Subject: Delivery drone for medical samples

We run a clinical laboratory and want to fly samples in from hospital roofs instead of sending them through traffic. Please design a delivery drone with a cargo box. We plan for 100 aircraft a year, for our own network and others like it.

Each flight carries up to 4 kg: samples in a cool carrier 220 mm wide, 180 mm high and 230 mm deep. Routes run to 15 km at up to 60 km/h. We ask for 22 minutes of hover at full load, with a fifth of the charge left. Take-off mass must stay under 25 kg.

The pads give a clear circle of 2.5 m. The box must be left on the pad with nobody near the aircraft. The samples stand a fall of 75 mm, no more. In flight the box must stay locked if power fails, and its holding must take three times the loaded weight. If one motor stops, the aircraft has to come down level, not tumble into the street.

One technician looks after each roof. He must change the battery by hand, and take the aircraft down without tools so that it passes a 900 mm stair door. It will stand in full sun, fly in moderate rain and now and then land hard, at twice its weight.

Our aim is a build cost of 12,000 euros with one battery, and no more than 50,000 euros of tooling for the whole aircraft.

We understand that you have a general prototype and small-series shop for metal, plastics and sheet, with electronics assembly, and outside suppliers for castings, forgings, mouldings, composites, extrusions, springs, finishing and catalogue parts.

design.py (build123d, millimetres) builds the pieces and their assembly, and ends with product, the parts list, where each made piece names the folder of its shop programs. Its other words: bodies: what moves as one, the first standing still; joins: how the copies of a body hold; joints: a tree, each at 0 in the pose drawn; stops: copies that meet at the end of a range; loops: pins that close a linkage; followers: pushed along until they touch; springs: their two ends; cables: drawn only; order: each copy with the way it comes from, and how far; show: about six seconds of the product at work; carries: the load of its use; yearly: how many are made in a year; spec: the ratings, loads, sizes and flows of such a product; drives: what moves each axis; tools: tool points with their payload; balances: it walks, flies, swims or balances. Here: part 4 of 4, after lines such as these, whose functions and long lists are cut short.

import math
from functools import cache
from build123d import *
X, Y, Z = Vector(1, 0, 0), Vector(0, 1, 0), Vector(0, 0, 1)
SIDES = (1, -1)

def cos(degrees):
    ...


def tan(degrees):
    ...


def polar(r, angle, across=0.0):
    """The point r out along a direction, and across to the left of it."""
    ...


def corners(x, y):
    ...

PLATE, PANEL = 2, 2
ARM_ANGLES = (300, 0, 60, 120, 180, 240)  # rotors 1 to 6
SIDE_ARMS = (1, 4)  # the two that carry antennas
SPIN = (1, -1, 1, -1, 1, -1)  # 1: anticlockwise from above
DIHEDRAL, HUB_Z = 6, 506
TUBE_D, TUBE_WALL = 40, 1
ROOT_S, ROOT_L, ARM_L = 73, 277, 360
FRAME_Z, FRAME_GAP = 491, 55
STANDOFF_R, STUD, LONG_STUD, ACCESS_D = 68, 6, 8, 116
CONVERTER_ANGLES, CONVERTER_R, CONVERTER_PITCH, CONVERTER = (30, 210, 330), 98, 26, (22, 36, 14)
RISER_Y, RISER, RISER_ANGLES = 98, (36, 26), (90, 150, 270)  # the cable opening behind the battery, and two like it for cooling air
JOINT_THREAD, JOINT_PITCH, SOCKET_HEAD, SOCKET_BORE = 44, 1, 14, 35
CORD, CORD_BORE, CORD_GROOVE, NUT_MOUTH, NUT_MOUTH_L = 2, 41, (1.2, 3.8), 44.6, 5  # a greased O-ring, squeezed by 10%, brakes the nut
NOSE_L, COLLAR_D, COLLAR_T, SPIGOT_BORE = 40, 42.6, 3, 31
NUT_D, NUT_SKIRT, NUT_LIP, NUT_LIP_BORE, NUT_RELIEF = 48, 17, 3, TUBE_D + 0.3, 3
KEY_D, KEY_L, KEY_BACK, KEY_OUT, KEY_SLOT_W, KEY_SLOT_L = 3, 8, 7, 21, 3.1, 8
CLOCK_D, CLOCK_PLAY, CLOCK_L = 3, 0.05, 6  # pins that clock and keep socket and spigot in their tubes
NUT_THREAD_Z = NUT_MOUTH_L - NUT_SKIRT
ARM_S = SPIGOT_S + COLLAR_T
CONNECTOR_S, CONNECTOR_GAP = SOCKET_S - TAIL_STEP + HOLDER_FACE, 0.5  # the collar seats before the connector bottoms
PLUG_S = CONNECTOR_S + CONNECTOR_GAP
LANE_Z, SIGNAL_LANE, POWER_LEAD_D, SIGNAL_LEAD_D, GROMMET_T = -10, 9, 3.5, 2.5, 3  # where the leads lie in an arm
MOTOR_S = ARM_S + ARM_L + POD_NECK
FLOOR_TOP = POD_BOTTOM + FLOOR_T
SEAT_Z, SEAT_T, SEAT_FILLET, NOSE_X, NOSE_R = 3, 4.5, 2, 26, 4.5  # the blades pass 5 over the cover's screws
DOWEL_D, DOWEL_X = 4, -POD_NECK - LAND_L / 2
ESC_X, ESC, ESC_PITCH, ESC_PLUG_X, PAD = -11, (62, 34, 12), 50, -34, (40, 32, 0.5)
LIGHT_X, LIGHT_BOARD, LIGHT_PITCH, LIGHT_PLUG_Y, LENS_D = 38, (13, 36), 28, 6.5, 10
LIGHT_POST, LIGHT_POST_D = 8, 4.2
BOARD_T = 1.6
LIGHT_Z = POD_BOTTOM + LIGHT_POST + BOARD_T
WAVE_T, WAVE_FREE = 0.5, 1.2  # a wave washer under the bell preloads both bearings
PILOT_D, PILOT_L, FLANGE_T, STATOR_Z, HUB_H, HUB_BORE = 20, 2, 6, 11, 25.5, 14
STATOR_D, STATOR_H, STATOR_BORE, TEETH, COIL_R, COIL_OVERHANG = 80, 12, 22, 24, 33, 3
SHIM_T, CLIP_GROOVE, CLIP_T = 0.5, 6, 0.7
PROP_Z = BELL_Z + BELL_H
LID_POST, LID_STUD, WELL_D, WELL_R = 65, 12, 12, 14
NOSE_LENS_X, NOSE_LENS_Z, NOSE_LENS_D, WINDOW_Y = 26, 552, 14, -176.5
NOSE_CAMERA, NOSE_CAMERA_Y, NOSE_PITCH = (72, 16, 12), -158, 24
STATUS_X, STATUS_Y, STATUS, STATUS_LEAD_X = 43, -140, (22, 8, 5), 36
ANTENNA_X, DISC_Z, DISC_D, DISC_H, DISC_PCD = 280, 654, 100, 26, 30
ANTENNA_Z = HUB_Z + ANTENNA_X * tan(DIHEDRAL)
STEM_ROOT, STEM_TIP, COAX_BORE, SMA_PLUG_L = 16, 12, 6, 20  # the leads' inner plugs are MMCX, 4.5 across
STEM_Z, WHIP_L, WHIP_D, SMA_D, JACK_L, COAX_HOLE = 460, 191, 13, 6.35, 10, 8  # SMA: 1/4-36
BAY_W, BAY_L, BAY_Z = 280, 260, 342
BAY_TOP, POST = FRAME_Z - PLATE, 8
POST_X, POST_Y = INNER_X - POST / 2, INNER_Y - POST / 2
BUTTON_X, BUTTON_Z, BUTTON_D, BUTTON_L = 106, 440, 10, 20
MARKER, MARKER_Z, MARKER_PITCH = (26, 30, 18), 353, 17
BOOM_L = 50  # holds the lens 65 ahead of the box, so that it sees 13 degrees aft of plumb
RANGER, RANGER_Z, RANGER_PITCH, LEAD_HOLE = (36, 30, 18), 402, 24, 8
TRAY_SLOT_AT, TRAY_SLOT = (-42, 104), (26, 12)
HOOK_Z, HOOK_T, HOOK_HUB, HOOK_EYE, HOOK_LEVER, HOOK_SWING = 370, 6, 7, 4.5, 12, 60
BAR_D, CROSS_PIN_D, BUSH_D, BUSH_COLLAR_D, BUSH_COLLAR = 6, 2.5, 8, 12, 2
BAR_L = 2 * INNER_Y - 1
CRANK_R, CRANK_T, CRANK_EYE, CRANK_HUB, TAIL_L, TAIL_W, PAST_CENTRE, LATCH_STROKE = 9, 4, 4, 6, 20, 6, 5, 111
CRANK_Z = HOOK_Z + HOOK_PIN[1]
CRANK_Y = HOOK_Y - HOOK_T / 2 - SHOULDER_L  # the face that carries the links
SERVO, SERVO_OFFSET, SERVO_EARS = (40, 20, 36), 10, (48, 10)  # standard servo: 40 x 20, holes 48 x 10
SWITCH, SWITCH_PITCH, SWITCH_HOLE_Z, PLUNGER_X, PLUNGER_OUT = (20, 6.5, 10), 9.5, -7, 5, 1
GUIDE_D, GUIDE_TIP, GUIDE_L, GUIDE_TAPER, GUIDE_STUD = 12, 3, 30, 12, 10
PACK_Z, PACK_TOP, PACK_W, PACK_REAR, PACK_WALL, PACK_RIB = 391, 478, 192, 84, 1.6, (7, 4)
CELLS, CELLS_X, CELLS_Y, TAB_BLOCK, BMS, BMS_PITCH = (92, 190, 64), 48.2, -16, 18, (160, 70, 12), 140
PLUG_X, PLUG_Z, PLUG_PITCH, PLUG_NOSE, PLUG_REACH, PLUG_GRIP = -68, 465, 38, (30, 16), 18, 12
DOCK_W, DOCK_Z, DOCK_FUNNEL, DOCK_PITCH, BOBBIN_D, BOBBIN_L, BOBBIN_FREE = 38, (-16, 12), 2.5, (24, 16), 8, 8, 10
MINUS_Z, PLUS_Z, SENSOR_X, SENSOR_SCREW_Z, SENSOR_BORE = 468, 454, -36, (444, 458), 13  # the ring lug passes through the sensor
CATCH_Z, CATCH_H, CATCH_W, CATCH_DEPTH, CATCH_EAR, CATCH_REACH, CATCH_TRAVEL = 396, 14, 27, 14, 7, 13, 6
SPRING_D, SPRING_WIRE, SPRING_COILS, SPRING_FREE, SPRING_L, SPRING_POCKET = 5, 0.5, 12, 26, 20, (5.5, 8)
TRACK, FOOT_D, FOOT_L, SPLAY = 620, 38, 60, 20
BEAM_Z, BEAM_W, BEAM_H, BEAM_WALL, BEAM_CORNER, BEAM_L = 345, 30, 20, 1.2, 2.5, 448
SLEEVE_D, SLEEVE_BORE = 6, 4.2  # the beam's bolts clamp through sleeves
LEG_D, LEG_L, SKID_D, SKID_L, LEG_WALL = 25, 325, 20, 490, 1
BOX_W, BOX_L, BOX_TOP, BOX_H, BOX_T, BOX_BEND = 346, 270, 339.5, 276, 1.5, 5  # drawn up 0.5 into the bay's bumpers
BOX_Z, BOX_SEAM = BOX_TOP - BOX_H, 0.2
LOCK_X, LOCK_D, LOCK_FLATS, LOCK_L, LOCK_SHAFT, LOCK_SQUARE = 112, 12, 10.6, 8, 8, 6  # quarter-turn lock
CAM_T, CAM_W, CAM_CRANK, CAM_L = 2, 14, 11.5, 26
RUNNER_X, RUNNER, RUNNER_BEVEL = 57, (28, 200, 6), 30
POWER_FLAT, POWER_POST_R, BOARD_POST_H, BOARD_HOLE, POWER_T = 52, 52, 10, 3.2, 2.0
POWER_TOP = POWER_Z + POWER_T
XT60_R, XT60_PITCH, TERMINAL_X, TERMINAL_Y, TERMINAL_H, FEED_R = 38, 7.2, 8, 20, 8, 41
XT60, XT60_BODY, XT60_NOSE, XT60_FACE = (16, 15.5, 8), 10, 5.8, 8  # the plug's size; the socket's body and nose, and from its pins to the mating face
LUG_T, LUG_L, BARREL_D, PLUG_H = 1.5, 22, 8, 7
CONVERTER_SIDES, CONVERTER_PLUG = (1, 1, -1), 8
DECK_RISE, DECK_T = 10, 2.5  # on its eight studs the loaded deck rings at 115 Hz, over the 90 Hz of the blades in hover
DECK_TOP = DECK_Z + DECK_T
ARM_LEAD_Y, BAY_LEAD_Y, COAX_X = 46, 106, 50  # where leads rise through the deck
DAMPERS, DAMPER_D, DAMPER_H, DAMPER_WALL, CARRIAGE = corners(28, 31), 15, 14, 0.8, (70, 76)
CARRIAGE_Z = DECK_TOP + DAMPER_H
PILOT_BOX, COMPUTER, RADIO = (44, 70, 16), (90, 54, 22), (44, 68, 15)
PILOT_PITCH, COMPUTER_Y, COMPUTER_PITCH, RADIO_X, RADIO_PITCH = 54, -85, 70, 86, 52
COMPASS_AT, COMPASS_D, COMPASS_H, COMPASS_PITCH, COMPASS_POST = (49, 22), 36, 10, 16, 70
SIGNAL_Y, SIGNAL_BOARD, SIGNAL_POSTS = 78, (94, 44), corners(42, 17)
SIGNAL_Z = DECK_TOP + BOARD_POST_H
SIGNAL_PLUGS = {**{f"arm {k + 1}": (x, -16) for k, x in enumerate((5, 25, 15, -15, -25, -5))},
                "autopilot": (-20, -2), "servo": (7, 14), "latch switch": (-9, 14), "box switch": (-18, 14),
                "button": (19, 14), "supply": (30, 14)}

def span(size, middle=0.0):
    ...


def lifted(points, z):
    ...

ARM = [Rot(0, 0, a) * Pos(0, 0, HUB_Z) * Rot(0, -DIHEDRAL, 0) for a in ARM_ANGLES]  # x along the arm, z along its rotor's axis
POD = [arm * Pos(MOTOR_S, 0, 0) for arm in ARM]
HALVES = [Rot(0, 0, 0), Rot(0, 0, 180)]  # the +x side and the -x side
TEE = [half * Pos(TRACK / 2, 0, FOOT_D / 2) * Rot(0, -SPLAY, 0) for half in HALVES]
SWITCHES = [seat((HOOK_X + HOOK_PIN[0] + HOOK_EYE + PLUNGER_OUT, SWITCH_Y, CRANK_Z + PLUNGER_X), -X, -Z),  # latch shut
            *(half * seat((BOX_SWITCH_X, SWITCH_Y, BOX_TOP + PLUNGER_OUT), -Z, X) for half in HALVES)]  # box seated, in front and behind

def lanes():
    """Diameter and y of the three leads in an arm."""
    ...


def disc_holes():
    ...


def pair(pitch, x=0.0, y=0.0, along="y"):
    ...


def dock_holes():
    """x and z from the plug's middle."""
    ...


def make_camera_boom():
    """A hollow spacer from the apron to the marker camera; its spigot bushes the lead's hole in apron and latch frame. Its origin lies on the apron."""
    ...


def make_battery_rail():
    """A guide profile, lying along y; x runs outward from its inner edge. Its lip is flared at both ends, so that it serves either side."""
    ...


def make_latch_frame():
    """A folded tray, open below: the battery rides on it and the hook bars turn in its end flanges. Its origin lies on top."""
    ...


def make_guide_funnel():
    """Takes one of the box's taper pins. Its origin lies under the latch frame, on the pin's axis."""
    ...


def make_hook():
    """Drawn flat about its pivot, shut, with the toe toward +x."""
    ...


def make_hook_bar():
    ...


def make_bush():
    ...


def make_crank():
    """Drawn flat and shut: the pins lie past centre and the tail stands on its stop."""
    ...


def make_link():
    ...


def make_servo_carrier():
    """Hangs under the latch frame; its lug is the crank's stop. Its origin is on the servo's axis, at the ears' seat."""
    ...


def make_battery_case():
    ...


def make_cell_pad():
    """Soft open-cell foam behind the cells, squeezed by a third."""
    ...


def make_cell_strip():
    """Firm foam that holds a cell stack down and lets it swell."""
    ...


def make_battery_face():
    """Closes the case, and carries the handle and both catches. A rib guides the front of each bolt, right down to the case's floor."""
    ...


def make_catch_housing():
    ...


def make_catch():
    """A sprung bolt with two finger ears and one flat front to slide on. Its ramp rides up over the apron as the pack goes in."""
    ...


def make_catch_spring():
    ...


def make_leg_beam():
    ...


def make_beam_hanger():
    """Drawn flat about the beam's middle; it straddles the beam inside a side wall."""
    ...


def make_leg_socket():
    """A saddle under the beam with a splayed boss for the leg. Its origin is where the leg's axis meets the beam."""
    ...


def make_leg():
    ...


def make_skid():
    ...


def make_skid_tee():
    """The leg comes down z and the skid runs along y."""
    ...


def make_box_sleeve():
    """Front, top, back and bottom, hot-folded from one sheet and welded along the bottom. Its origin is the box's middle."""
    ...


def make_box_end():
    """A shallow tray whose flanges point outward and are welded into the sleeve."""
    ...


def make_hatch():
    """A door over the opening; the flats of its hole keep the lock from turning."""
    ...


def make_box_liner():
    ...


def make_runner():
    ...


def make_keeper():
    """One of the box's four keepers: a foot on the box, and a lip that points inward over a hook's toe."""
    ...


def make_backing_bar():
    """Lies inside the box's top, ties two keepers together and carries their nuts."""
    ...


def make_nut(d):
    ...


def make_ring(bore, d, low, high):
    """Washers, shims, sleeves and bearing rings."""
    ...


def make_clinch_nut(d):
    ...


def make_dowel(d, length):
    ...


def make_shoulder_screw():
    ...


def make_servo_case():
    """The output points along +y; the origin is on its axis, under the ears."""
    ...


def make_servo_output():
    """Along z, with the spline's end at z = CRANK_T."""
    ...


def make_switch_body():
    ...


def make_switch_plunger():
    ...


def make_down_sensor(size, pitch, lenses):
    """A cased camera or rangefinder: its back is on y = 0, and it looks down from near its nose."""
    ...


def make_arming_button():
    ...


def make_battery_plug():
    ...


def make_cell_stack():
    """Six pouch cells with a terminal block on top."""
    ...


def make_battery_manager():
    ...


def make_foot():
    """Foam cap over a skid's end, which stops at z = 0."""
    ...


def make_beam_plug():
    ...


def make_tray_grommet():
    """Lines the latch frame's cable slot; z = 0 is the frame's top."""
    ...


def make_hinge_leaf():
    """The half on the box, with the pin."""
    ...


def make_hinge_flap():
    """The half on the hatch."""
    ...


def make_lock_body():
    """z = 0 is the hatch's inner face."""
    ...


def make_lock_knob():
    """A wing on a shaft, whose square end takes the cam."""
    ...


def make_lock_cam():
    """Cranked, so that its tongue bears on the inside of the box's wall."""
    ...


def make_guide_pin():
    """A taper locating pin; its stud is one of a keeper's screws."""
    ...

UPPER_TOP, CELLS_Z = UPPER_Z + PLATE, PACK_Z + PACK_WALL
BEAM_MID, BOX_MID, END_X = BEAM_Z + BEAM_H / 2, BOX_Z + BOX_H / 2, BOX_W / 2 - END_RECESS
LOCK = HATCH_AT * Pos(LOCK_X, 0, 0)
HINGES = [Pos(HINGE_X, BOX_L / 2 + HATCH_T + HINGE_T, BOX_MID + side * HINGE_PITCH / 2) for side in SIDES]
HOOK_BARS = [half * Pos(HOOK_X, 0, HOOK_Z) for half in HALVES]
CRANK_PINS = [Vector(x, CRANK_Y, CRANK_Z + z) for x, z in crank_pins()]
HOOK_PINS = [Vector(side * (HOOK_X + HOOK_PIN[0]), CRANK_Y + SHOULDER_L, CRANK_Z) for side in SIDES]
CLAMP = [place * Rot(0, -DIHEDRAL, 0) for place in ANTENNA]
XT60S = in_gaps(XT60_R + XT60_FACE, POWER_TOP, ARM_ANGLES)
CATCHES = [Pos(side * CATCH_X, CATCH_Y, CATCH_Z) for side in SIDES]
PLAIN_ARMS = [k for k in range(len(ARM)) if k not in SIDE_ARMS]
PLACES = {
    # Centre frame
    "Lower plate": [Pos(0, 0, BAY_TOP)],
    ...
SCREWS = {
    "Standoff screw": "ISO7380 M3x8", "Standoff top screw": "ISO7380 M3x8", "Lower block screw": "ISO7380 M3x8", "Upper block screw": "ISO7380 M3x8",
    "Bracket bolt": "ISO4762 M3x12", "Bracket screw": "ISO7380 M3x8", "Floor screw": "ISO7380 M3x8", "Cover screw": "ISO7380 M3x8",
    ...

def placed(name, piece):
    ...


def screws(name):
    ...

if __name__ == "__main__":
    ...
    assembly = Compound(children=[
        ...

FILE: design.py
        *screws("Dock screw"),  # Dock screw
        *screws("Sensor screw"),  # Sensor screw
        *placed("Arming button", make_arming_button()),  # Arming button
        *placed("Button nut", make_nut(BUTTON_D)),  # Button nut
        *placed("Rangefinder", make_down_sensor(RANGER, RANGER_PITCH, (-8, 8))),  # Rangefinder
        *screws("Rangefinder screw"),  # Rangefinder screw
        *placed("Camera boom", make_camera_boom()),  # Camera boom
        *placed("Marker camera", make_down_sensor(MARKER, MARKER_PITCH, (0,))),  # Marker camera
        *screws("Marker camera screw"),  # Marker camera screw
        *placed("Battery rail", make_battery_rail()),  # Battery rail
        *screws("Rail screw"),  # Rail screw
        *placed("Latch frame", make_latch_frame()),  # Latch frame
        *placed("Tray grommet", make_tray_grommet()),  # Tray grommet
        *screws("Latch frame screw"),  # Latch frame screw
        *placed("Latch frame nut", make_nut(3)),  # Latch frame nut
        *placed("Guide funnel", make_guide_funnel()),  # Guide funnel
        *screws("Funnel screw"),  # Funnel screw
        *placed("Bush", make_bush()),  # Bush
        *placed("Hook bar", make_hook_bar()),  # Hook bar
        *placed("Hook", make_hook()),  # Hook
        *placed("Hook pin", make_dowel(CROSS_PIN_D, 2 * HOOK_HUB)),  # Hook pin
        *placed("Servo carrier", make_servo_carrier()),  # Servo carrier
        *screws("Carrier screw"),  # Carrier screw
        *placed("Servo case", make_servo_case()),  # Servo case
        *screws("Servo screw"),  # Servo screw
        *placed("Servo output", make_servo_output()),  # Servo output
        *placed("Crank", make_crank()),  # Crank
        *placed("Crank washer", make_ring(3.2, 7, 0, SHIM_T)),  # Crank washer
        *screws("Crank screw"),  # Crank screw
        *placed("Link", make_link()),  # Link
        *placed("Crank pin", make_shoulder_screw()),  # Crank pin
        *placed("Hook link pin", make_shoulder_screw()),  # Hook link pin
        *placed("Switch body", make_switch_body()),  # Switch body
        *placed("Switch plunger", make_switch_plunger()),  # Switch plunger
        *screws("Switch screw"),  # Switch screw
        *placed("Switch nut", make_nut(2)),  # Switch nut
        *placed("Battery case", make_battery_case()),  # Battery case
        *placed("Battery face", make_battery_face()),  # Battery face
        *screws("Bright face screw"),  # Bright face screw
        *screws("Black face screw"),  # Black face screw
        *placed("Catch housing", make_catch_housing()),  # Catch housing
        *placed("Catch", make_catch()),  # Catch
        *placed("Catch spring", make_catch_spring()),  # Catch spring
        *placed("Cell stack", make_cell_stack()),  # Cell stack
        *placed("Cell pad", make_cell_pad()),  # Cell pad
        *placed("Cell strip", make_cell_strip()),  # Cell strip
        *placed("Battery manager", make_battery_manager()),  # Battery manager
        *screws("Manager screw"),  # Manager screw
        *placed("Battery plug", make_battery_plug()),  # Battery plug
        *screws("Plug screw"),  # Plug screw
        *placed("Leg beam", make_leg_beam()),  # Leg beam
        *placed("Beam plug", make_beam_plug()),  # Beam plug
        *placed("Beam sleeve", make_ring(SLEEVE_BORE, SLEEVE_D, 0, BEAM_W)),  # Beam sleeve
        *placed("Beam hanger", make_beam_hanger()),  # Beam hanger
        *screws("Hanger screw"),  # Hanger screw
        *screws("Hanger bolt"),  # Hanger bolt
        *screws("Bright beam bolt"),  # Bright beam bolt
        *screws("Black beam bolt"),  # Black beam bolt
        *placed("Beam nut", make_nut(4)),  # Beam nut
        *placed("Leg socket", make_leg_socket()),  # Leg socket
        *placed("Leg", make_leg()),  # Leg
        *placed("Skid tee", make_skid_tee()),  # Skid tee
        *placed("Skid", make_skid()),  # Skid
        *placed("Foot", make_foot()),  # Foot
        *screws("Leg bolt"),  # Leg bolt
        *placed("Leg nut", make_nut(3)),  # Leg nut
        *screws("Tee bolt"),  # Tee bolt
        *placed("Tee nut", make_nut(3)),  # Tee nut
        *screws("Skid bolt"),  # Skid bolt
        *placed("Skid nut", make_nut(3)),  # Skid nut
        *placed("Box sleeve", make_box_sleeve()),  # Box sleeve
        *placed("Box end", make_box_end()),  # Box end
        *placed("Hatch", make_hatch()),  # Hatch
        *placed("Hinge leaf", make_hinge_leaf()),  # Hinge leaf
        *placed("Hinge flap", make_hinge_flap()),  # Hinge flap
        *placed("Lock body", make_lock_body()),  # Lock body
        *placed("Lock nut", make_nut(LOCK_D)),  # Lock nut
        *placed("Lock knob", make_lock_knob()),  # Lock knob
        *placed("Lock cam", make_lock_cam()),  # Lock cam
        *screws("Cam screw"),  # Cam screw
        *placed("Box liner", make_box_liner()),  # Box liner
        *placed("Runner", make_runner()),  # Runner
        *placed("Keeper", make_keeper()),  # Keeper
        *placed("Backing bar", make_backing_bar()),  # Backing bar
        *placed("Keeper nut", make_clinch_nut(4)),  # Keeper nut
        *screws("Keeper screw"),  # Keeper screw
        *placed("Guide pin", make_guide_pin()),  # Guide pin
    ])


# ---------------------------------------------------------------- Pieces
ALLOY, STRONG_ALLOY, SHEET, LAMINATE = "aluminium 6061-T6", "aluminium 7075-T6", "aluminium 5052-H32", "phenolic laminate"
WHITE, BLACK, ORANGE, BRIGHT = "white paint", "black anodised", "#f58a2e plastic", "aluminium"
BLACK_PLASTIC, WHITE_PLASTIC, GREEN = "black plastic", "white plastic", "green plastic"


def thread(d, pitch, start, way, length, male=False):
    return {"male": male, "d": d, "pitch": pitch, "from": list(Vector(start)), "to": list(Vector(start) + way * length)}


def m3(mouths, way, depth=7):
    return [thread(3, 0.5, mouth, way, depth) for mouth in mouths]


def unit(name, finish, grams, threads=None, **more):
    return {"bought": name, "finish": finish, "grams": grams, **({"threads": threads} if threads else {}), **more}


def module(name, finish, grams, pitch, along="y"):
    return unit(name, finish, grams, m3(lifted(pair(pitch, along=along), 0), Z))


def spacer(length, stud=0):
    depth = min(length, 9)
    below = thread(3, 0.5, (0, 0, 0), -Z if stud else Z, stud or depth, bool(stud))
    threads = m3([(0, 0, 0)], Z, length) if 2 * depth > length and not stud else m3([(0, 0, length)], -Z, depth - bool(stud)) + [below]
    return {"bought": f"hexagon spacer M3 x {length:g}" + " with stud" * bool(stud), "material": ALLOY, "finish": BRIGHT, "threads": threads}


MADE = {
    (LAMINATE, BLACK_PLASTIC): ["Side web", "Avionics deck", "Damped tray", "Side wall", "Rear wall", "Apron"],
    (ALLOY, BRIGHT): ["Arm block", "Motor mount", "Beam hanger", "Catch", "Dock bar", "Roof bracket"],
    (ALLOY, WHITE): ["Root tube", "Antenna tube", "Arm tube", "Antenna mast"],
    (ALLOY, BLACK): ["Lower plate", "Upper plate", "Arm socket", "Arm spigot", "Ring nut", "Stator hub", "Rotor bell", "Corner post", "Leg socket"],
    (STRONG_ALLOY, BLACK): ["Leg beam", "Leg", "Skid"],
    (STRONG_ALLOY, BRIGHT): ["Hook", "Hook bar", "Crank"],
    (SHEET, BLACK): ["Pod floor", "Propeller plate", "Latch frame", "Keeper"],
    (SHEET, BRIGHT): ["Link", "Backing bar"],
    ("stainless steel 420", "stainless steel"): ["Motor shaft"],
    ("stainless steel 304", "stainless steel"): ["Catch spring"],
    ("acetal (POM)", BLACK_PLASTIC): ["Bush", "Battery rail"],
    ("ASA", WHITE_PLASTIC): ["Lower shell", "Upper shell", "Root fairing", "Pod cover"],
    ("PA12", WHITE): ["Mast foot", "Mast head", "Antenna stem"],
    ("PA12", BLACK_PLASTIC): ["Skid tee", "Servo carrier", "Battery case", "Battery face", "Catch housing", "Socket holder", "Plug holder",
                              "Terminal guard", "Camera boom", "Guide funnel"],
    ("PP", ORANGE): ["Box sleeve", "Box end", "Hatch"],
    ("PP", BLACK_PLASTIC): ["Runner"],
    ("foam", "white foam"): ["Box liner", "Cell pad", "Cell strip", "Shell gasket"],
    ("rubber EPDM", "black rubber"): ["Arm grommet"],
    ("FR4", GREEN): ["Power board", "Signal board", "Light board"],
}
MOTOR_NAME = "frameless brushless motor 80 x 12, 24 slots, 28 poles, 120 rpm/V, 44.4 V 1200 W"
HINGE_NAME, LOCK_NAME = "weld-on hinge 40 x 40", "quarter-turn lock M12 with wing knob and sprung detent"
SERVO_NAME, SWITCH_NAME = "servo 40 x 20, metal gears 300:1, 8 V, 3 N m", "sealed microswitch 20 x 10 x 6.5, 30 V 0.1 A"
BOUGHT = {
    **{name: {"bought": size, "finish": "stainless steel" if name.startswith("Bright") else "blackened steel"} for name, size in SCREWS.items()},
    **{name: {"bought": "ISO10511 M3", "finish": "blackened steel"} for name in ("Shell nut", "Antenna nut", "Latch frame nut", "Leg nut", "Tee nut", "Skid nut")},
    "Beam nut": {"bought": "ISO10511 M4", "finish": "blackened steel"},
    "Switch nut": {"bought": "ISO4032 M2"},
    "Button nut": {"bought": f"ISO4035 M{BUTTON_D}x0.75"},
    "Lock nut": {"bought": f"ISO4035 M{LOCK_D}x1"},
    "Key pin": {"bought": f"ISO2338 {KEY_D}x{KEY_L}"},
    "Socket pin": {"bought": f"ISO2338 {CLOCK_D}x{CLOCK_L}"},
    "Spigot dowel": {"bought": f"ISO2338 {CLOCK_D}x{TUBE_D}"},
    "Mount dowel": {"bought": f"ISO2338 {DOWEL_D}x{TUBE_D}"},
    "Hook pin": {"bought": f"ISO2338 {CROSS_PIN_D}x{2 * HOOK_HUB}"},
    "Shaft clip": {"bought": f"DIN6799 {CLIP_GROOVE}"},
    "Shaft shim": {"bought": "shim ring 8 x 10.5 x 0.5", "material": "stainless steel 304"},
    "Wave washer": unit(f"wave washer 8.1 x 10.5, free height {WAVE_FREE}, 15 N at {WAVE_T}", "stainless steel", 0.05),
    "Crank washer": {"bought": "ISO7089 M3"},
    "Shell washer": {"bought": "ISO7089 M3"},
    "Lid washer": {"bought": "NYLON M3"},
    "Nut brake": {"bought": f"ORING {CORD_BORE}x{CORD}"},
    "Beam sleeve": {"bought": f"spacer sleeve {SLEEVE_BORE} x {SLEEVE_D} x {BEAM_W}", "material": ALLOY},
    "Tray grommet": {"bought": "oval grommet 26 x 12 for 1.5 sheet", "material": "rubber EPDM", "finish": "black rubber"},
    "Light post": {"bought": f"STANDOFF M3x{LIGHT_POST}"},
    "Keeper nut": {"bought": "CLINCH M4"},
    "Bracket nut": {"bought": "CLINCH M3"},
    "Bumper": {"bought": f"FOOT {POST}x3"},
    **{name: {"bought": "BEARING 688"} for name in ("Bearing outer ring", "Bearing inner ring")},
    **{name: unit("shoulder screw 4 x 3.5, M3", "stainless steel", 1.3, [thread(3, 0.5, (0, 0, 0), -Z, CRANK_T, True)]) for name in ("Crank pin", "Hook link pin")},
    "Standoff": spacer(FRAME_GAP),
    "Pod standoff": spacer(SEAT_Z - SEAT_T - FLOOR_TOP, STUD),
    "Lid post": spacer(LID_POST, LID_STUD),
    "Deck stud": spacer(DECK_RISE, LONG_STUD),
    "Compass post": spacer(COMPASS_POST),
    "Power post": spacer(BOARD_POST_H),
    "Signal post": spacer(BOARD_POST_H),
    "Stator": unit(MOTOR_NAME, "copper", 160),
    "Magnet ring": unit(MOTOR_NAME, "blackened steel", 78),
    "Propeller CCW": unit("carbon propeller 26 x 8.5, anticlockwise", BLACK_PLASTIC, 65),
    "Propeller CW": unit("carbon propeller 26 x 8.5, clockwise", BLACK_PLASTIC, 65),
    "Speed controller": unit("potted speed controller 52 V 60 A with current limit", BLACK_PLASTIC, 60, m3(lifted(pair(ESC_PITCH, along="x"), 0), Z, 6)),
    "Thermal pad": {"bought": "thermal pad 40 x 32 x 0.5", "material": "silicone", "finish": "grey rubber"},
    "Light lens": {"bought": "panel lens 10", "material": "PC", "finish": "clear"},
    "Nose window": {"bought": "camera window 14 x 1.5", "material": "glass", "finish": "clear"},
    "Servo case": unit(SERVO_NAME, BLACK_PLASTIC, 62),
    "Servo output": unit(SERVO_NAME, "steel", 3, m3([(0, 0, CRANK_T)], -Z, 9)),
    "Switch body": unit(SWITCH_NAME, BLACK_PLASTIC, 2),
    "Switch plunger": unit(SWITCH_NAME, "red plastic", 0.1),
    "Converter": module("DC converter 60 V to 8 V 8 A", BRIGHT, 30, CONVERTER_PITCH),
    "Flight controller": module("flight controller 8 V 3 W", "dark grey plastic", 60, PILOT_PITCH),
    "Companion computer": module("companion computer 8 V 10 W", BRIGHT, 160, COMPUTER_PITCH, "x"),
    "Modem": module("mobile-network modem 5 V 3 W", "blue paint", 70, RADIO_PITCH),
    "RTK receiver": module("RTK receiver 5 V 1 W, two antennas", BRIGHT, 50, RADIO_PITCH),
    "Compass": unit("compass module 5 V", BLACK_PLASTIC, 12),
    "Damper": unit("hollow silicone damper 15 x 14, M3, 0.4 N/mm", "black rubber", 1.5,
                   m3([(0, 0, 0)], Z, 4.5) + m3([(0, 0, DAMPER_H)], -Z, 4.5), material="silicone"),
    "Dock bobbin": unit(f"rubber bobbin {BOBBIN_D} x {BOBBIN_FREE}, M3, 7 N/mm", "black rubber", 1.5,
                        m3([(0, 0, 0)], Z, 4.5) + [thread(3, 0.5, (0, 0, BOBBIN_L), Z, STUD, True)], material="rubber NR"),
    "Nose camera": unit("stereo camera 5 V 2 W", BLACK_PLASTIC, 25, m3(lifted(pair(NOSE_PITCH, along="x"), NOSE_CAMERA[2] / 2), -Z)),
    "Marker camera": unit("marker camera 5 V 1 W", BRIGHT, 20, m3([(side * MARKER_PITCH / 2, 0, 0) for side in SIDES], -Y)),
    "Rangefinder": unit("laser rangefinder 5 V 1 W", BLACK_PLASTIC, 20, m3([(side * RANGER_PITCH / 2, 0, 0) for side in SIDES], -Y)),
    "Arming button": unit("momentary push button M10 with ring lamp, sealed, 24 V 1 A", "red plastic", 8, [thread(BUTTON_D, 0.75, (0, 0, 0), -Z, BUTTON_L, True)]),
    "Status light": unit("sealed LED module 5 V 0.5 W", "#e8c53a plastic", 2),
    "Satellite disc": unit("satellite survey antenna 100", WHITE_PLASTIC, 90,
                           m3(lifted(disc_holes(), 0), Z) + [thread(SMA_D, 25.4 / 36, (0, 0, 0), -Z, JACK_L, True)]),
    "Disc plug": unit("SMA plug for RG316", "brass", 3, [thread(SMA_D, 25.4 / 36, (0, 0, -4), -Z, JACK_L - 4)]),
    "Antenna jack": unit("SMA jack for RG316", "brass", 4, [thread(SMA_D, 25.4 / 36, (0, 0, 0), -Z, 7, True)]),
    "Whip antenna": unit("mobile-network rod antenna, SMA", BLACK_PLASTIC, 22, [thread(SMA_D, 25.4 / 36, (0, 0, 0), -Z, 8)]),
    "Arm power socket": unit("XT60PW socket 60 A", "yellow plastic", 4),
    "Arm power plug": unit("XT60 plug 60 A", "yellow plastic", 3),
    "Joint socket": unit("XT60I socket 60 A with signal pin", "yellow plastic", 4),
    "Joint plug": unit("XT60I plug 60 A with signal pin", "yellow plastic", 4),
    "Power terminal": unit("board terminal M5 175 A", "tin", 7, [thread(5, 0.8, (0, 0, TERMINAL_H), -Z, TERMINAL_H)]),
    "Arm fuse": unit("cartridge fuse 10 x 38, 40 A, 170 V DC, for soldering", "tin", 9),
    "Ring lug": unit("ring lug 16 mm2, M5", "tin", 5),
    "Battery dock": unit("blind-mating anti-spark battery socket 60 V 200 A, with data pins and bridged wake pins", BLACK_PLASTIC, 42, m3([(x, 0, z) for x, z in dock_holes()], -Y)),
    "Battery plug": unit("blind-mating battery plug 60 V 200 A, with data and wake pins", BLACK_PLASTIC, 24),
    "Current sensor": unit("Hall current sensor 200 A", "blue plastic", 14, m3([(0, 0, z - PLUS_Z) for z in SENSOR_SCREW_Z], -Y)),
    "Cell stack": unit("lithium pouch cell stack 22.2 V 22 Ah with thermistor", "silver plastic", 2450),
    "Battery manager": unit("battery management and protection board, 12 cells, with solid-state main switch, wake input and 200 A fuse", GREEN, 60,
                            m3(lifted(pair(BMS_PITCH, along="x"), BMS[2]), -Z)),
    "Foot": {"bought": "skid foot 38 x 60 for 20 tube", "material": "foam", "finish": "black foam"},
    "Beam plug": {"bought": "ribbed tube plug 30 x 20", "material": "LDPE", "finish": BLACK_PLASTIC},
    **{name: {"bought": HINGE_NAME, "material": "PP", "finish": BLACK_PLASTIC} for name in ("Hinge leaf", "Hinge flap")},
    "Lock body": unit(LOCK_NAME, BLACK_PLASTIC, 4, [thread(LOCK_D, 1, (0, 0, 0), -Z, LOCK_L, True)]),
    "Lock knob": unit(LOCK_NAME, BLACK_PLASTIC, 6, [thread(4, 0.7, (0, 0, -LOCK_L - CAM_T), Z, 9)]),
    "Lock cam": {"bought": f"cranked cam {CAM_L} for a {LOCK_SQUARE} square", "material": "stainless steel 304", "finish": "stainless steel"},
    "Guide pin": {"bought": f"taper locating pin {GUIDE_D} x {GUIDE_L}, M4", "material": ALLOY, "finish": BLACK,
                  "threads": [thread(4, 0.7, (0, 0, 0), -Z, GUIDE_STUD, True)]},
}
PIECES = {**{name: {"folder": name.lower().replace(" ", "_"), "material": material, "finish": finish}
             for (material, finish), names in MADE.items() for name in names}, **BOUGHT}
PIECES["Arm socket"]["threads"] = [thread(JOINT_THREAD, JOINT_PITCH, (0, 0, CORD_GROOVE[1]), Z, SOCKET_HEAD - CORD_GROOVE[1], True)]
PIECES["Ring nut"]["threads"] = [thread(JOINT_THREAD, JOINT_PITCH, (0, 0, NUT_THREAD_Z), Z, -NUT_THREAD_Z - NUT_RELIEF)]


# ---------------------------------------------------------------- Bodies, joins and joints
ARMS, HANDS = range(len(ARM)), range(len(HALVES))
SWITCH_NAMES = ("latch", "box", "rear box")


def copies(*names, k=0, of=1):
    """All copies of some pieces, or the share of the k-th of several arms or sides."""
    return [f"{name}-{n + 1}" for name in names for share in [len(PLACES[name]) // of] for n in range(k * share, (k + 1) * share)]


def on_arm(k, *names):
    return copies(*names, k=k, of=len(ARM))


def on_side(k, *names):
    return copies(*names, k=k, of=len(HALVES))


def root_tube(k):
    return f"Antenna tube-{SIDE_ARMS.index(k) + 1}" if k in SIDE_ARMS else f"Root tube-{PLAIN_ARMS.index(k) + 1}"


def propeller(k):
    return f"Propeller {'CCW' if SPIN[k] > 0 else 'CW'}-{k // 2 + 1}"


def joined(how, first, second):
    """Joins each copy of the first piece to the copy of the second that carries it."""
    hosts, guests = copies(second), copies(first)
    return [[guest, hosts[n * len(hosts) // len(guests)], how] for n, guest in enumerate(guests)]


BODIES = {
    "frame": [],
    **{f"rotor {k + 1}": [propeller(k)] + on_arm(k, "Rotor bell", "Magnet ring", "Motor shaft", "Bearing inner ring", "Shaft shim", "Shaft clip",
                                                 "Wave washer", "Propeller plate", "Propeller screw") for k in ARMS},
    "crank": copies("Servo output", "Crank", "Crank washer", "Crank screw", "Crank pin"),
    **{f"link {k + 1}": on_side(k, "Link") for k in HANDS},
    **{f"hook bar {k + 1}": on_side(k, "Hook bar", "Hook", "Hook pin", "Hook link pin") for k in HANDS},
    **{f"{name} plunger": [copy] for name, copy in zip(SWITCH_NAMES, copies("Switch plunger"))},
    "battery": copies("Battery case", "Battery face", "Bright face screw", "Black face screw", "Catch housing", "Catch spring", "Cell stack",
                      "Cell pad", "Cell strip", "Battery manager", "Manager screw", "Battery plug", "Plug screw"),
    **{f"catch {k + 1}": on_side(k, "Catch") for k in HANDS},
    "box": copies("Box sleeve", "Box end", "Hinge leaf", "Box liner", "Runner", "Keeper", "Backing bar", "Keeper nut", "Keeper screw", "Guide pin"),
    "hatch": copies("Hatch", "Hinge flap", "Lock body", "Lock nut"),
    "lock": copies("Lock knob", "Lock cam", "Cam screw"),
}
JOINS = [join for how, pairs in {
    "glue": [("Arm spigot", "Arm tube"), ("Motor mount", "Arm tube"), ("Stator", "Stator hub"), ("Magnet ring", "Rotor bell"), ("Light lens", "Pod floor"),
             ("Thermal pad", "Pod floor"), ("Status light", "Lower shell"), ("Antenna jack", "Antenna stem"), ("Bumper", "Corner post"),
             ("Leg", "Leg socket"), ("Leg", "Skid tee"), ("Skid", "Skid tee"), ("Cell pad", "Battery case"),
             ("Cell strip", "Battery case"), ("Foot", "Skid"),
             ("Nose window", "Lower shell"), ("Shell gasket", "Lower shell"),
             ("Joint socket", "Socket holder"), ("Joint plug", "Plug holder"), ("Socket holder", "Arm socket"),
             ("Antenna mast", "Mast foot"), ("Antenna mast", "Mast head")],
    "press": [("Key pin", "Arm spigot"), ("Mount dowel", "Motor mount"), ("Hook pin", "Hook"), ("Bush", "Latch frame"), ("Bearing outer ring", "Stator hub"),
              ("Socket pin", "Arm socket"), ("Spigot dowel", "Arm spigot"), ("Bracket nut", "Roof bracket"),
              ("Motor shaft", "Rotor bell"), ("Crank", "Servo output"), ("Light post", "Pod floor"),
              ("Keeper nut", "Backing bar"), ("Arm grommet", "Motor mount"), ("Beam plug", "Leg beam"), ("Arm power plug", "Arm power socket")],
    "solder": [("Arm power socket", "Power board"), ("Power terminal", "Power board"), ("Arm fuse", "Power board")],
    "weld": [("Box end", "Box sleeve"), ("Runner", "Box sleeve"), ("Hinge leaf", "Box sleeve"), ("Hinge flap", "Hatch")],
    "rests": [("Box liner", "Box sleeve")],
    "snap": [("Tray grommet", "Latch frame")],
}.items() for first, second in pairs for join in joined(how, first, second)]
# A bead of sealant closes the shell's port round each fairing; it is neither drawn nor listed
JOINS += [[root_tube(k), f"{name}-{k + 1}", "glue"] for k in ARMS for name in ("Arm block", "Arm socket", "Root fairing")]


def joint(name, kind, on, moves, at, axis, **more):
    return {"name": name, "type": kind, "on": on, "moves": moves, "at": list(Vector(at)), "axis": list(axis), **more}


def way_of(place, way=Z):
    """A direction of a placed piece, as it lies in the aircraft."""
    return (place * Pos(way)).position - place.position


BOX_DROP, PACK_PULL, PLUNGER_TRAVEL = BOX_Z - RUNNER[2], 230, [-0.3, 0.8]
ROTOR_JOINTS = [f"rotor {k + 1}" for k in ARMS]
HATCH_SWING, LOCK_TURN = 180, 90
# The arms unplug by hand for transport; they do not move in use, so they have no joint
JOINTS = [
    *(joint(name, "hinge", "frame", name, (pod * Pos(0, 0, PROP_Z)).position, way_of(pod) * spin) for name, pod, spin in zip(ROTOR_JOINTS, POD, SPIN)),
    joint("latch", "hinge", "frame", "crank", (0, CRANK_Y, CRANK_Z), -Y, range=[0, LATCH_STROKE]),
    *(joint(f"link {k + 1}", "hinge", "crank", f"link {k + 1}", CRANK_PINS[k], -Y) for k in HANDS),
    *(joint(f"hook {k + 1}", "hinge", "frame", f"hook bar {k + 1}", HOOK_BARS[k].position, Y * SIDES[k]) for k in HANDS),
    *(joint(name + " switch", "slide", "frame", name + " plunger", (place * Pos(PLUNGER_X, 0, 0)).position, way_of(place), range=PLUNGER_TRAVEL)
      for name, place in zip(SWITCH_NAMES, SWITCHES)),
    # The hooks hold the box. Freed, it drops to the pad by its own weight, and its pins leave their funnels on the way.
    joint("box", "slide", "frame", "box", (0, 0, BOX_TOP), -Z, range=[0, BOX_DROP], comes_out=True, after={"latch": LATCH_STROKE}, holds_by="load"),
    joint("hatch", "hinge", "box", "hatch", HINGES[0].position, Z, range=[0, HATCH_SWING], after={"lock": LOCK_TURN}, holds_by=["Lock cam-1", "Box sleeve-1"]),
    joint("lock", "hinge", "hatch", "lock", LOCK.position, Y, range=[0, LOCK_TURN], holds_by=["Lock body-1", "Lock knob-1"]),
    joint("battery", "slide", "frame", "battery", (0, 0, PACK_Z), -Y, range=[0, PACK_PULL], comes_out=True,
          after={f"catch {k + 1}": CATCH_TRAVEL for k in HANDS}, holds_by=["Catch-1", "Latch frame-1"]),
    *(joint(f"catch {k + 1}", "slide", "battery", f"catch {k + 1}", CATCHES[k].position, Z, range=[0, CATCH_TRAVEL]) for k in HANDS),
]


# ---------------------------------------------------------------- Order of assembly
def put(names, way=Z, travel=20):
    """Steps for copies that come from way, taken in each copy's own frame."""
    steps = {}
    for name in names:
        piece, n = name.rsplit("-", 1)
        steps.setdefault((piece, *(round(v, 6) for v in way_of(PLACES[piece][int(n) - 1], way))), []).append(name)
    return [{"put": batch, "from": list(key[1:]), "travel": travel} for key, batch in steps.items()]


def drive(names):
    """Steps for screws and nuts, each along its own axis."""
    return [step for name in dict.fromkeys(copy.rsplit("-", 1)[0] for copy in names)
            for step in put([copy for copy in names if copy.rsplit("-", 1)[0] == name], Z, float(SCREWS.get(name, "x8").split("x")[-1]) + 2)]


def first(*names):
    return [{"put": list(names)}]


def bring(names, way, travel):
    return [{"put": names, "from": list(way), "travel": travel}]


def group(name, steps, way, travel):
    """Builds a sub-assembly aside and brings it in."""
    return [{"group": name, "steps": steps}, *bring(["@" + name], way, travel)]


def motor_steps(k):
    up, of = way_of(POD[k]), lambda *names: on_arm(k, *names)
    lower, upper = zip(of("Bearing outer ring"), of("Bearing inner ring"))
    rotor = first(*of("Rotor bell")) + put(of("Motor shaft"), Z, 45) + put(of("Magnet ring"), -Z)
    return (first(*of("Stator hub")) + bring(list(upper), up, 10) + bring(list(lower), -up, 10) + put(of("Stator", "Wave washer"))
            + group(f"bell {k + 1}", rotor, up, 45) + put(of("Shaft shim"), -Z, 8) + put(of("Shaft clip"), -X, 12))


def arm_steps(k):
    up, out, of = way_of(POD[k]), way_of(POD[k], X), lambda *names: on_arm(k, *names)
    floor = (first(*of("Pod floor")) + put(of("Light post"), -Z, 12) + put(of("Thermal pad", "Speed controller", "Light lens")) + put(of("Light board"), -Z)
             + drive(of("Controller screw", "Light screw")))
    plug = first(*of("Plug holder")) + put(of("Joint plug"), -X)
    mount = first(*of("Motor mount")) + put(of("Arm grommet"), Z, 10)
    return (first(*of("Arm spigot")) + group(f"plug {k + 1}", plug, -out, NOSE_L + 5) + put(of("Key pin"), Z, 10) + put(of("Arm tube"), Z, 40)
            + put(of("Spigot dowel"), Z, 50) + put(of("Ring nut"), Z, ARM_L + 30) + group(f"mount {k + 1}", mount, out, 40)
            + put(of("Mount dowel"), Z, 50) + put(of("Pod standoff"), Z, 10)
            + group(f"motor {k + 1}", motor_steps(k), up, 45) + drive(of("Motor screw"))
            + group(f"floor {k + 1}", floor, -up, 35) + drive(of("Floor screw")) + put(of("Pod cover"), Z, 80) + drive(of("Cover screw")))


def root_steps(k):
    out, of = way_of(ARM[k], X), lambda *names: on_arm(k, *names)
    holder = first(*of("Socket holder")) + put(of("Joint socket"), X)
    socket = first(*of("Arm socket")) + group(f"holder {k + 1}", holder, out, 60) + put(of("Nut brake"), Z, SOCKET_HEAD)
    return first(root_tube(k)) + put(of("Root fairing"), X, ROOT_L) + group(f"socket {k + 1}", socket, out, 45) + put(of("Socket pin"), Z, 10)


def deck_steps():
    tray = first("Damped tray-1") + put(copies("Flight controller")) + drive(copies("Autopilot screw"))
    return (first("Avionics deck-1") + put(copies("Companion computer", "Modem", "RTK receiver", "Damper", "Signal post", "Compass post"))
            + put(copies("Nose camera"), -Z) + drive(copies("Module screw", "Nose camera screw")) + group("autopilot", tray, Z, 20)
            + put(copies("Signal board")) + drive(copies("Tray screw", "Signal board screw")))

def frame_steps():
    def bracket(k):
        return group(f"bracket {k + 1}", first(*on_side(k, "Roof bracket")) + put(on_side(k, "Bracket nut"), Z, 5), -Z, 20)

    board = first("Power board-1") + put(copies("Arm power socket", "Power terminal", "Arm fuse"))
    return (first("Lower plate-1") + put(copies("Arm block", "Power post", "Converter", "Standoff")) + [step for k in HANDS for step in bracket(k)]
            + drive(copies("Lower block screw", "Bracket bolt", "Power post screw", "Converter screw", "Standoff screw"))
            + group("power", board, Z, 60) + put(copies("Terminal guard")) + drive(copies("Power board screw", "Guard screw")) + put(copies("Side web"), Y, 10)
            + group("tub", first("Lower shell-1") + put(copies("Nose window"), Z, 10) + put(copies("Shell gasket")), Z, 80)
            + drive(copies("Shell screw", "Shell washer", "Shell nut"))
            + [step for k in ARMS for step in group(f"root {k + 1}", root_steps(k), way_of(ARM[k], X), 130)]
            + [{"put": [name], "path": [list(way_of(place, X) * 6.5), [0, 0, 90]]} for name, place in zip(copies("Arm power plug"), XT60S)]
            + put(copies("Upper plate"), Z, 40) + drive(copies("Upper block screw", "Standoff top screw")) + put(copies("Deck stud", "Lid post"), Z, 15))


def wiring_steps():
    """With the bay in place, the dock's leads come up through the floor and are screwed down through the upper plate's opening; the deck follows."""
    return (put(copies("Ring lug"), Z, 80) + drive(copies("Terminal screw")) + group("deck", deck_steps(), Z, 70) + put(copies("Deck screw"), Z, 90)
            + put(copies("Compass")) + drive(copies("Compass screw")))


def latch_steps():
    servo = (first("Servo carrier-1") + bring(copies("Servo case", "Servo output"), Y, 40) + drive(copies("Servo screw")) + bring(copies("Crank"), Y, 10)
             + put(copies("Crank washer"), Z, 5) + drive(copies("Crank screw")) + put(copies("Link"), Z, 10) + drive(copies("Crank pin")))
    return (first("Latch frame-1") + put(copies("Tray grommet", "Bush"), Z, 8) + bring(copies("Hook"), -Z, 45) + put(copies("Hook bar"), Z, BAR_L + 5)
            + put(copies("Hook pin"), -Z, 20) + put(copies("Battery rail"), Z, 10) + drive(copies("Rail screw"))
            + group("servo", servo, -Z, 50) + drive(copies("Carrier screw", "Hook link pin")))


def bay_steps():
    def side(k):
        return (first(*on_side(k, "Side wall")) + put(on_side(k, "Corner post"), -X, 15) + drive(on_side(k, "Side wall screw"))
                + put(on_side(k, "Bumper"), -Z, 10))

    dock = first("Battery dock-1") + put(copies("Dock bobbin"), -Z, 10)
    rear = (first("Rear wall-1") + put(copies("Dock bar", "Current sensor", "Rangefinder"), -Y) + group("dock", dock, -Y, 20)
            + drive(copies("Dock bar screw", "Dock screw", "Sensor screw", "Rangefinder screw")) + put(copies("Arming button", "Button nut"), Z, 25))
    side_screws, end_screws = (drive(copies("Latch frame screw", "Latch frame nut", k=k, of=2)) for k in range(2))
    return (latch_steps() + [step for k in HANDS for step in group(f"bay side {k + 1}", side(k), X * SIDES[k], 30)]
            + side_screws + group("bay rear", rear, Y, 50) + drive(copies("Rear wall screw"))
            + put(copies("Apron"), Z, 10) + drive(copies("Apron screw")) + end_screws
            + put(copies("Guide funnel"), -Z, 50) + drive(copies("Funnel screw")) + put(copies("Camera boom"), -Y, 10) + put(copies("Marker camera"), -Y, 10)
            + drive(copies("Marker camera screw"))
            + [step for k, (way, travel) in enumerate(((Y, 15), (-Z, 40), (-Z, 40)))
               for step in bring(copies("Switch body", "Switch plunger", k=k, of=len(SWITCHES)), way, travel)]
            + drive(copies("Switch screw", "Switch nut")))


def gear_steps():
    def leg(k):
        of, down = lambda *names: on_side(k, *names), way_of(TEE[k], -Z)
        skid = first(*of("Skid tee")) + put(of("Skid"), Z, SKID_L) + drive(of("Skid bolt", "Skid nut")) + put(of("Foot"), Z, FOOT_L)
        return (first(*of("Leg socket")) + put(of("Leg"), -Z, 45) + drive(of("Leg bolt", "Leg nut")) + group(f"skid {k + 1}", skid, down, 45)
                + drive(of("Tee bolt", "Tee nut")))

    return (first("Leg beam-1") + put(copies("Beam plug"), X, 15) + put(copies("Beam sleeve"), Z, BEAM_W + 5) + put(copies("Beam hanger"), Y, 25)
            + [step for k in HANDS for step in group(f"leg {k + 1}", leg(k), -Z, 30)]
            + drive(copies("Hanger bolt", "Bright beam bolt", "Black beam bolt", "Beam nut")))


def antenna_steps(k):
    of, up = lambda *names: on_side(k, *names), way_of(CLAMP[k])
    mast = (first(*of("Satellite disc")) + put(of("Disc plug"), -Z, 15) + put(of("Mast head"), -Z, 30) + drive(of("Disc screw"))
            + put(of("Antenna mast"), -Z, 30) + put(of("Mast foot"), -Z, 30))
    stem = first(*of("Antenna stem")) + put(of("Antenna jack"), -Z, 15) + put(of("Whip antenna"), -Z, 15)
    return group(f"mast {k + 1}", mast, up, 30) + group(f"stem {k + 1}", stem, -up, 30) + drive(of("Antenna bolt", "Antenna nut"))


def battery_steps():
    """The pack is closed on the bench and pushed in whole, its bolts riding up over the apron."""
    def catch(k):
        return (first(*on_side(k, "Catch housing"))
                + group(f"bolt {k + 1}", first(*on_side(k, "Catch")) + put(on_side(k, "Catch spring"), Z, 15), -Y, 20))

    face_screws = copies("Bright face screw", "Black face screw")
    inner = [name for name in face_screws if int(name[-1]) > len(SIDES)]
    case = (first("Battery case-1") + put(copies("Battery plug"), Y, 10) + put(copies("Battery manager"), -Y, PACK_PULL)
            + drive(copies("Plug screw", "Manager screw")) + put(copies("Cell pad"), Z, PACK_PULL) + bring(copies("Cell strip"), -Y, PACK_PULL)
            + put(copies("Cell stack"), -Y, PACK_PULL))
    face = first("Battery face-1") + [step for k in HANDS for step in group(f"catch set {k + 1}", catch(k), Y, 20)] + drive(inner)
    pack = case + group("pack face", face, -Y, 25) + drive([name for name in face_screws if name not in inner])
    return group("pack", pack, -Y, PACK_PULL)


def box_steps():
    """The box is finished on the bench, its keepers before its ends, and lifted in between the open hooks."""
    def bar(k):
        return group(f"backing {k + 1}", first(*on_side(k, "Backing bar")) + put(on_side(k, "Keeper nut"), Z, 5), X, BOX_W)

    hatch = (first("Hatch-1") + bring(copies("Lock body", "Lock knob"), Y, 20) + drive(copies("Lock nut")) + put(copies("Lock cam"), -Z, 15)
             + drive(copies("Cam screw")))
    box = (first("Box sleeve-1") + put(copies("Box liner"), X, BOX_W) + [step for k in HANDS for step in bar(k)] + put(copies("Keeper"))
           + drive(copies("Keeper screw")) + put(copies("Guide pin"), Z, 15) + put(copies("Box end"), Z, 25) + put(copies("Runner"), -Z, 10)
           + [{"group": "door", "steps": hatch}, {"put": ["@door"], "path": [[-CAM_CRANK, 0, 0], [0, 30, 0]]}]
           + [step for k in HANDS for step in bring(on_side(k, "Hinge leaf", "Hinge flap"), Y, 10)])
    return group("cargo", box, -Z, BOX_DROP - 5)


ORDER = (frame_steps() + group("bay", bay_steps(), -Z, 30)
         + [{"put": [name], "path": [[0, 0, 12], [x / 4, y / 4, 0]]} for name, (x, y) in zip(copies("Roof screw"), corners(POST_X, POST_Y))]
         + drive(copies("Bracket screw")) + wiring_steps()
         + group("gear", gear_steps(), -Z, 50) + drive(copies("Hanger screw")) + [step for k in HANDS for step in antenna_steps(k)]
         + [step for k in ARMS for step in group(f"arm {k + 1}", arm_steps(k), way_of(ARM[k], X), NOSE_L + 10)]
         + [{"put": copies("Status light"), "path": [[0, 0, -2], [0, -60, 0]]}]
         + put(copies("Upper shell"), Z, 80) + put(copies("Lid washer"), Z, 30) + drive(copies("Lid screw"))
         + put([propeller(k) for k in ARMS] + copies("Propeller plate")) + drive(copies("Propeller screw")) + box_steps() + battery_steps())


# ---------------------------------------------------------------- Cables
# Rail 44.4 V, 48 A in hover, 165 A peak: cell stacks, management board with its main switch and 200 A fuse, 200 A plug and dock, Hall sensor,
#   two 16 mm2 leads, power board. Six speed controllers, 60 A each and limited to 27 A: a 40 A fuse and an XT60 on the board, a 14 AWG pair through each arm,
#   and an XT60I in the arm's joint, whose third pin passes the throttle. Three phase leads go on to the stator.
#   Each controller's 5 V output lights its arm light. Three fused feeds go to the converters.
# Rails 8 V, 8 A: two converters feed the flight controller, one of them also the computer; the third feeds the servo (2.5 A stalled) through the signal board.
# Rail 5 V, 3 A from the flight controller, each port with its own current limit: signal board, RTK receiver, compass, rangefinder, current sensor
#   and the pack's data line.
# Rail 5 V, 3 A from the computer: modem, nose camera, marker camera and both status lights.
# Signals: six throttle leads leave the signal board on locking plugs, each on its own; servo, latch switch and the two box switches, in series,
#   plug in there too. The arming button is a momentary input of the flight controller, which starts disarmed, shows its state on the button's lamp
#   and ignores the button in flight. A press only permits the remote start, which is given from outside the rotors' circle.
#   On the ground, a second press or the remote stop ends the throttles and opens the pack's main switch by its data line, which cuts the drives.
#   The management board lives on its own cells. It closes that switch when the dock bridges the plug's wake pins, once each time the pack is pushed home.
#   Four coax leads, with MMCX plugs at their inner ends, run through the side arms. The rotors have no encoder and no brake.
# Apart from the battery, arm, phase and light leads, each run has several cores and its own return, and is drawn as one
RED_LEAD, BLACK_LEAD, GREY_LEAD, COAX = "red rubber", "black rubber", "grey rubber", "brown plastic"


def lead(d, finish, *points, body="frame"):
    """A cable in straight runs, bent at each corner to a radius of a little over three diameters."""
    points = [Vector(p) for p in points]
    ways = [(b - a).normalized() for a, b in zip(points, points[1:])]
    through = [(points[0], ways[0])]
    for corner, before, after in zip(points[1:], ways, ways[1:]):
        reach = max(3.1 * d * tan(before.get_angle(after) / 2), d)
        through += [(corner - before * reach, before), (corner + after * reach, after)]
    through.append((points[-1], ways[-1]))
    return {"d": d, "finish": finish, "through": [[body, [round(v, 2) for v in p], [round(v, 3) for v in way]] for p, way in through]}


def local(place, *points):
    return [(place * Pos(point)).position for point in points]


def hoop(start, end, z):
    """From one upright plug over to another."""
    return [start, (*start[:2], z), (*end[:2], z), end]


def signal_plug(name):
    x, y = SIGNAL_PLUGS[name]
    return (x, y + SIGNAL_Y, SIGNAL_Z + BOARD_T + PLUG_H)


def arm_leads(k):
    arm, pod, angle, end = ARM[k], POD[k], ARM_ANGLES[k], MOTOR_S + ESC_PLUG_X
    inner, outer, poles = CONNECTOR_S - XT60_BODY, PLUG_S + XT60[0], list(zip((RED_LEAD, BLACK_LEAD), lanes()))
    plug = signal_plug(f"arm {k + 1}")
    side = math.copysign(8, polar(plug[0], -angle, ARM_LEAD_Y)[1])
    drop, mouth = Vector(plug[0], ARM_LEAD_Y, 528), Vector(*polar(45, angle, side), 528)
    return [
        *(lead(d, finish, *local(XT60S[k], (XT60[0], y, XT60[2] / 2)), *local(arm, (105, y, LANE_Z), (inner, y, 0))) for finish, (d, y) in poles),
        *(lead(d, finish, *local(arm, (outer, y, 0), (outer + 8, y, 0), (ARM_S, y, LANE_Z), (end, y, LANE_Z))) for finish, (d, y) in poles),
        lead(SIGNAL_LEAD_D, GREY_LEAD, *hoop(plug, tuple(drop), plug[2] + 9), *[mouth] * ((mouth - drop).length > 15),
             *local(arm, (85, side, 5), (140, side, LANE_Z), (inner - 20, side, 3), (inner, 0, 3))),
        lead(SIGNAL_LEAD_D, GREY_LEAD, *local(arm, (outer, 0, 3), (outer + 5, 0, 3), (outer + 18, SIGNAL_LANE, 3), (ARM_S + 8, SIGNAL_LANE, LANE_Z),
                                                  (end, SIGNAL_LANE, LANE_Z))),
        *(lead(3.5, BLACK_LEAD, *local(pod, (x - 5, ESC[1] / 2, -25), (x, y, -25), (x, y, SEAT_Z + STATOR_Z - COIL_OVERHANG)))
          for x, y in (polar(COIL_R, 90 + n * 360 / TEETH) for n in (-1, 0, 1))),
        *(lead(1, finish, *local(pod, *((x, LIGHT_PLUG_Y + y, LIGHT_Z - BOARD_T - 1.5) for x in (ESC_X + ESC[0] / 2, LIGHT_X - 4))))
          for finish, y in ((RED_LEAD, 0.6), (BLACK_LEAD, -0.6))),
    ]


def coax_leads(k):
    """To the disc from the RTK receiver, and to the rod from the modem."""
    arm, side, s, out = ARM[SIDE_ARMS[k]], SIDES[k], ANTENNA_X / cos(DIHEDRAL), []
    for source, rise, end in ((-1, 9, DISC_Z - SMA_PLUG_L), (1, 4, STEM_Z + JACK_L)):
        y = -3 if source == side else -8.5 + 2 * source
        start = [(source * (RADIO_X - RADIO[0] / 2), y, DECK_TOP + 9), (source * COAX_X, y, DECK_TOP + 9)]
        cross = [(side * COAX_X, y, 511 + rise)] if source == side else [(source * COAX_X, y, 538), (side * 35, y, 538), *local(arm, (66, side * y, rise))]
        out.append(lead(2.5, COAX, *start, *cross, *local(arm, (120, side * y, rise), (s - 40, 0, rise)),
                        (side * ANTENNA_X, 0, ANTENNA_Z + rise), (side * ANTENNA_X, 0, end)))
    return out


def supply_leads():
    lug_z, top = POWER_TOP + TERMINAL_H + BARREL_D / 2, FRAME_Z + CONVERTER[2]
    out = [lead(6.5, finish, (PLUG_X + DOCK_W / 2, RISER_Y, z), (x, RISER_Y, z), (x, RISER_Y, lug_z), (x, TERMINAL_Y + LUG_L, lug_z))
           for finish, x, z in ((RED_LEAD, TERMINAL_X, PLUS_Z), (BLACK_LEAD, -TERMINAL_X, MINUS_Z))]
    for angle, side in zip(CONVERTER_ANGLES, CONVERTER_SIDES):
        feed, outlet = ((*polar(CONVERTER_R, angle, way * side * CONVERTER_PLUG), top) for way in (-1, 1))
        out.append(lead(2.5, RED_LEAD, *hoop((*polar(FEED_R, angle), POWER_TOP + PLUG_H), feed, 520)))
        if outlet[1] > 0:
            out.append(lead(2.5, RED_LEAD, *hoop(outlet, signal_plug("supply"), 592)))
        else:
            hand = math.copysign(1, outlet[0])
            out.append(lead(2.5, RED_LEAD, outlet, (*outlet[:2], 585), (hand * 40, -22, 585), (hand * PILOT_BOX[0] / 2, -22, 585)))
    tap = polar(CONVERTER_R - 4, CONVERTER_ANGLES[1], 14)
    return out + [lead(2.5, RED_LEAD, (*tap, top), (*tap, 572), (-60, -75, 572), (-COMPUTER[0] / 2, -75, 572))]


def avionics_leads():
    pilot, computer, radio = CARRIAGE_Z + PANEL + PILOT_BOX[2], DECK_TOP + COMPUTER[2], DECK_TOP + RADIO[2]
    front = COMPUTER_Y - COMPUTER[1] / 2
    return [
        lead(2.5, GREY_LEAD, *hoop((-14, -28, pilot), (-22, -66, computer), 603)),
        lead(3, GREY_LEAD, *hoop((-15, 5, pilot), (-80, 10, radio), 603)),
        lead(2.5, GREY_LEAD, *hoop((-17, 28, pilot), signal_plug("autopilot"), 603)),
        lead(2.5, GREY_LEAD, (17, 14, pilot), (17, 14, 604), (35, COMPASS_AT[1], 618), (35, COMPASS_AT[1], DECK_TOP + COMPASS_POST)),
        lead(2.5, BLACK_LEAD, (COMPUTER[0] / 2, -75, 570), (RADIO_X + 4, -75, 570), (RADIO_X + 4, -RADIO[1] / 2, 570)),
        lead(2.5, BLACK_LEAD, (0, front, 570), (0, -124, 570), (0, -138, NOSE_LENS_Z), (0, NOSE_CAMERA_Y + NOSE_CAMERA[1] / 2, NOSE_LENS_Z)),
        *(lead(1.6, GREY_LEAD, (x, front, 568), (x, STATUS_Y, 568), (x, STATUS_Y, FRAME_Z)) for x in (STATUS_LEAD_X, -STATUS_LEAD_X)),
    ]


def bay_leads():
    """They rise side by side behind the battery."""
    pilot, slot_y, y = CARRIAGE_Z + PANEL + PILOT_BOX[2], TRAY_SLOT_AT[1], BAY_LEAD_Y
    latch, box, rear = (local(place, (0, 0, -SWITCH[2]), (0, 0, -SWITCH[2] - 10)) for place in SWITCHES)
    series = [point + X * 6 for point in box]

    def riser(x, lane, end, z):
        return [(x, slot_y, 402), (lane, y, 432), (lane, y, z), (*end[:2], z), end]

    return [
        lead(1.6, GREY_LEAD, *box, (-50, -95, 380), (-50, slot_y, 380), *riser(-50, -14, signal_plug("box switch"), 588)),
        lead(1.6, GREY_LEAD, rear[0], (rear[0].X, rear[0].Y, 379), (50, 105, 379), (50, -85, 379), (series[0].X, -105, 379), *series[::-1]),
        lead(1.6, GREY_LEAD, *latch, (latch[1].X - 4, -100, 382.5), (-45, -100, 382.5), (-45, slot_y, 380), *riser(-45, -9, signal_plug("latch switch"), 588)),
        lead(2.5, BLACK_LEAD, (0, -BAY_L / 2 - BOOM_L, MARKER_Z), (0, -110, MARKER_Z), (-39, -70, 376), (-39, slot_y, 376),
             *riser(-39, -4, (-34, -70, DECK_TOP + COMPUTER[2]), 612)),
        lead(1.6, RED_LEAD, (SERVO_OFFSET - SERVO[0] / 2, 78, CRANK_Z), (-33, 78, CRANK_Z), (-33, slot_y, 370), *riser(-33, 7, signal_plug("servo"), 588)),
        *(lead(2, GREY_LEAD, start, (lane, *start[1:]), (lane, y, start[2] + 12), *hoop((lane, y, 500), (lane, 28, pilot), 602)[1:])
          for start, lane in (((PLUG_X + DOCK_W / 2, 116, 469), 0), ((SENSOR_X + 6, 116, 450), 3.5))),
        lead(2, GREY_LEAD, (BUTTON_X, BAY_L / 2 - BUTTON_L, BUTTON_Z), (BUTTON_X, 98, BUTTON_Z), (40, y, BUTTON_Z),
             *hoop((15.5, y, BUTTON_Z), signal_plug("button"), 589)),
        lead(3, GREY_LEAD, (0, BAY_L / 2, RANGER_Z), (0, 118, RANGER_Z), (12, y, 415), *hoop((12, y, 500), (12, 28, pilot), 603)[1:]),
    ]


def pack_leads():
    z, block = CELLS_Z + CELLS[2] + 7.5, CELLS_Y - CELLS[1] / 2 + TAB_BLOCK
    front, back = span(BMS[1], CELLS_Y)
    poles = ((6.5, RED_LEAD, 1), (2, GREY_LEAD, 0), (6.5, BLACK_LEAD, -1))
    return ([lead(d, finish, (x, block, z), (x, front, z + 4), body="battery") for side in SIDES for d, finish, n in poles for x in [side * CELLS_X + 20 * n]]
            + [lead(d, finish, (x, back, z + 4), (x, PACK_REAR, PLUG_Z), body="battery") for d, finish, n in poles for x in [PLUG_X + 6 * n]])


def spin(degrees):
    return {name: degrees for name in ROTOR_JOINTS}


product = {
    "name": "Six-rotor delivery drone with cargo box",
    "yearly": 100,
    "pieces": PIECES,
    "bodies": BODIES,
    "joins": JOINS,
    "joints": JOINTS,
    "loops": [{"between": [f"link {k + 1}", f"hook bar {k + 1}"], "at": list(HOOK_PINS[k]), "axis": list(Y)} for k in HANDS],
    "stops": [{"joint": "latch", "at": 0, "between": ["Crank-1", "Servo carrier-1"]},
              {"joint": "hatch", "at": 0, "between": ["Hatch-1", "Box sleeve-1"]},
              {"joint": "hatch", "at": HATCH_SWING, "between": ["Hinge flap-1", "Hinge leaf-1"]},
              {"joint": "battery", "at": 0, "between": ["Battery face-1", "Battery rail-1"]},
              *({"joint": f"catch {k + 1}", "at": end, "between": on_side(k, "Catch", "Catch housing")} for k in HANDS for end in (0, CATCH_TRAVEL))],
    "followers": [{"joint": name + " switch", "between": [plunger, felt], "toward": 1}
                  for name, plunger, felt in zip(SWITCH_NAMES, copies("Switch plunger"), ("Hook-2", "Box sleeve-1", "Box sleeve-1"))],
    "springs": [{"copy": f"Catch spring-{k + 1}", "from": [f"catch {k + 1}", list(place.position)], "to": ["battery", list(place.position + Z * SPRING_L)]}
                for k, place in enumerate(PLACES["Catch spring"])],
    # A rotor lifts its share of the 21.2 kg at take-off, 35 N, at 2700 rpm and 1.03 N m: 69% of the motor's rating. It lifts 70 N at 3800 rpm and 2.1 N m.
    "drives": [*({"joint": name, "by": on_arm(k, "Stator", "Magnet ring"), "rated": 1.5, "peak": 2.1, "speed": 22800} for k, name in enumerate(ROTOR_JOINTS)),
               {"joint": "latch", "by": ["Servo case-1", "Servo output-1"], "rated": 2, "peak": 3, "speed": 300}],
    "tools": [{"on": "Box liner-1", "at": [0, 0, BOX_MID], "payload_kg": 4}],
    "balances": True,  # it flies
    "cables": ([cable for k in ARMS for cable in arm_leads(k)] + [cable for k in HANDS for cable in coax_leads(k)]
               + supply_leads() + avionics_leads() + bay_leads() + pack_leads()),
    "order": ORDER,
    "show": [{"move": spin(1440), "seconds": 2.5, "steady": True},
             {"move": spin(1800), "seconds": 1.2},
             {"move": {"latch": LATCH_STROKE}, "seconds": 0.8},
             {"move": {"box": BOX_DROP}, "seconds": 0.8},
             {"move": spin(2520), "seconds": 1.4}],
    "carries": [{"on": ["Box liner-1"], "newtons": 40}],
    "spec": {"grams": 15000, "volts": 44.4, "watts": 2100, "run_hours": 0.37},
}
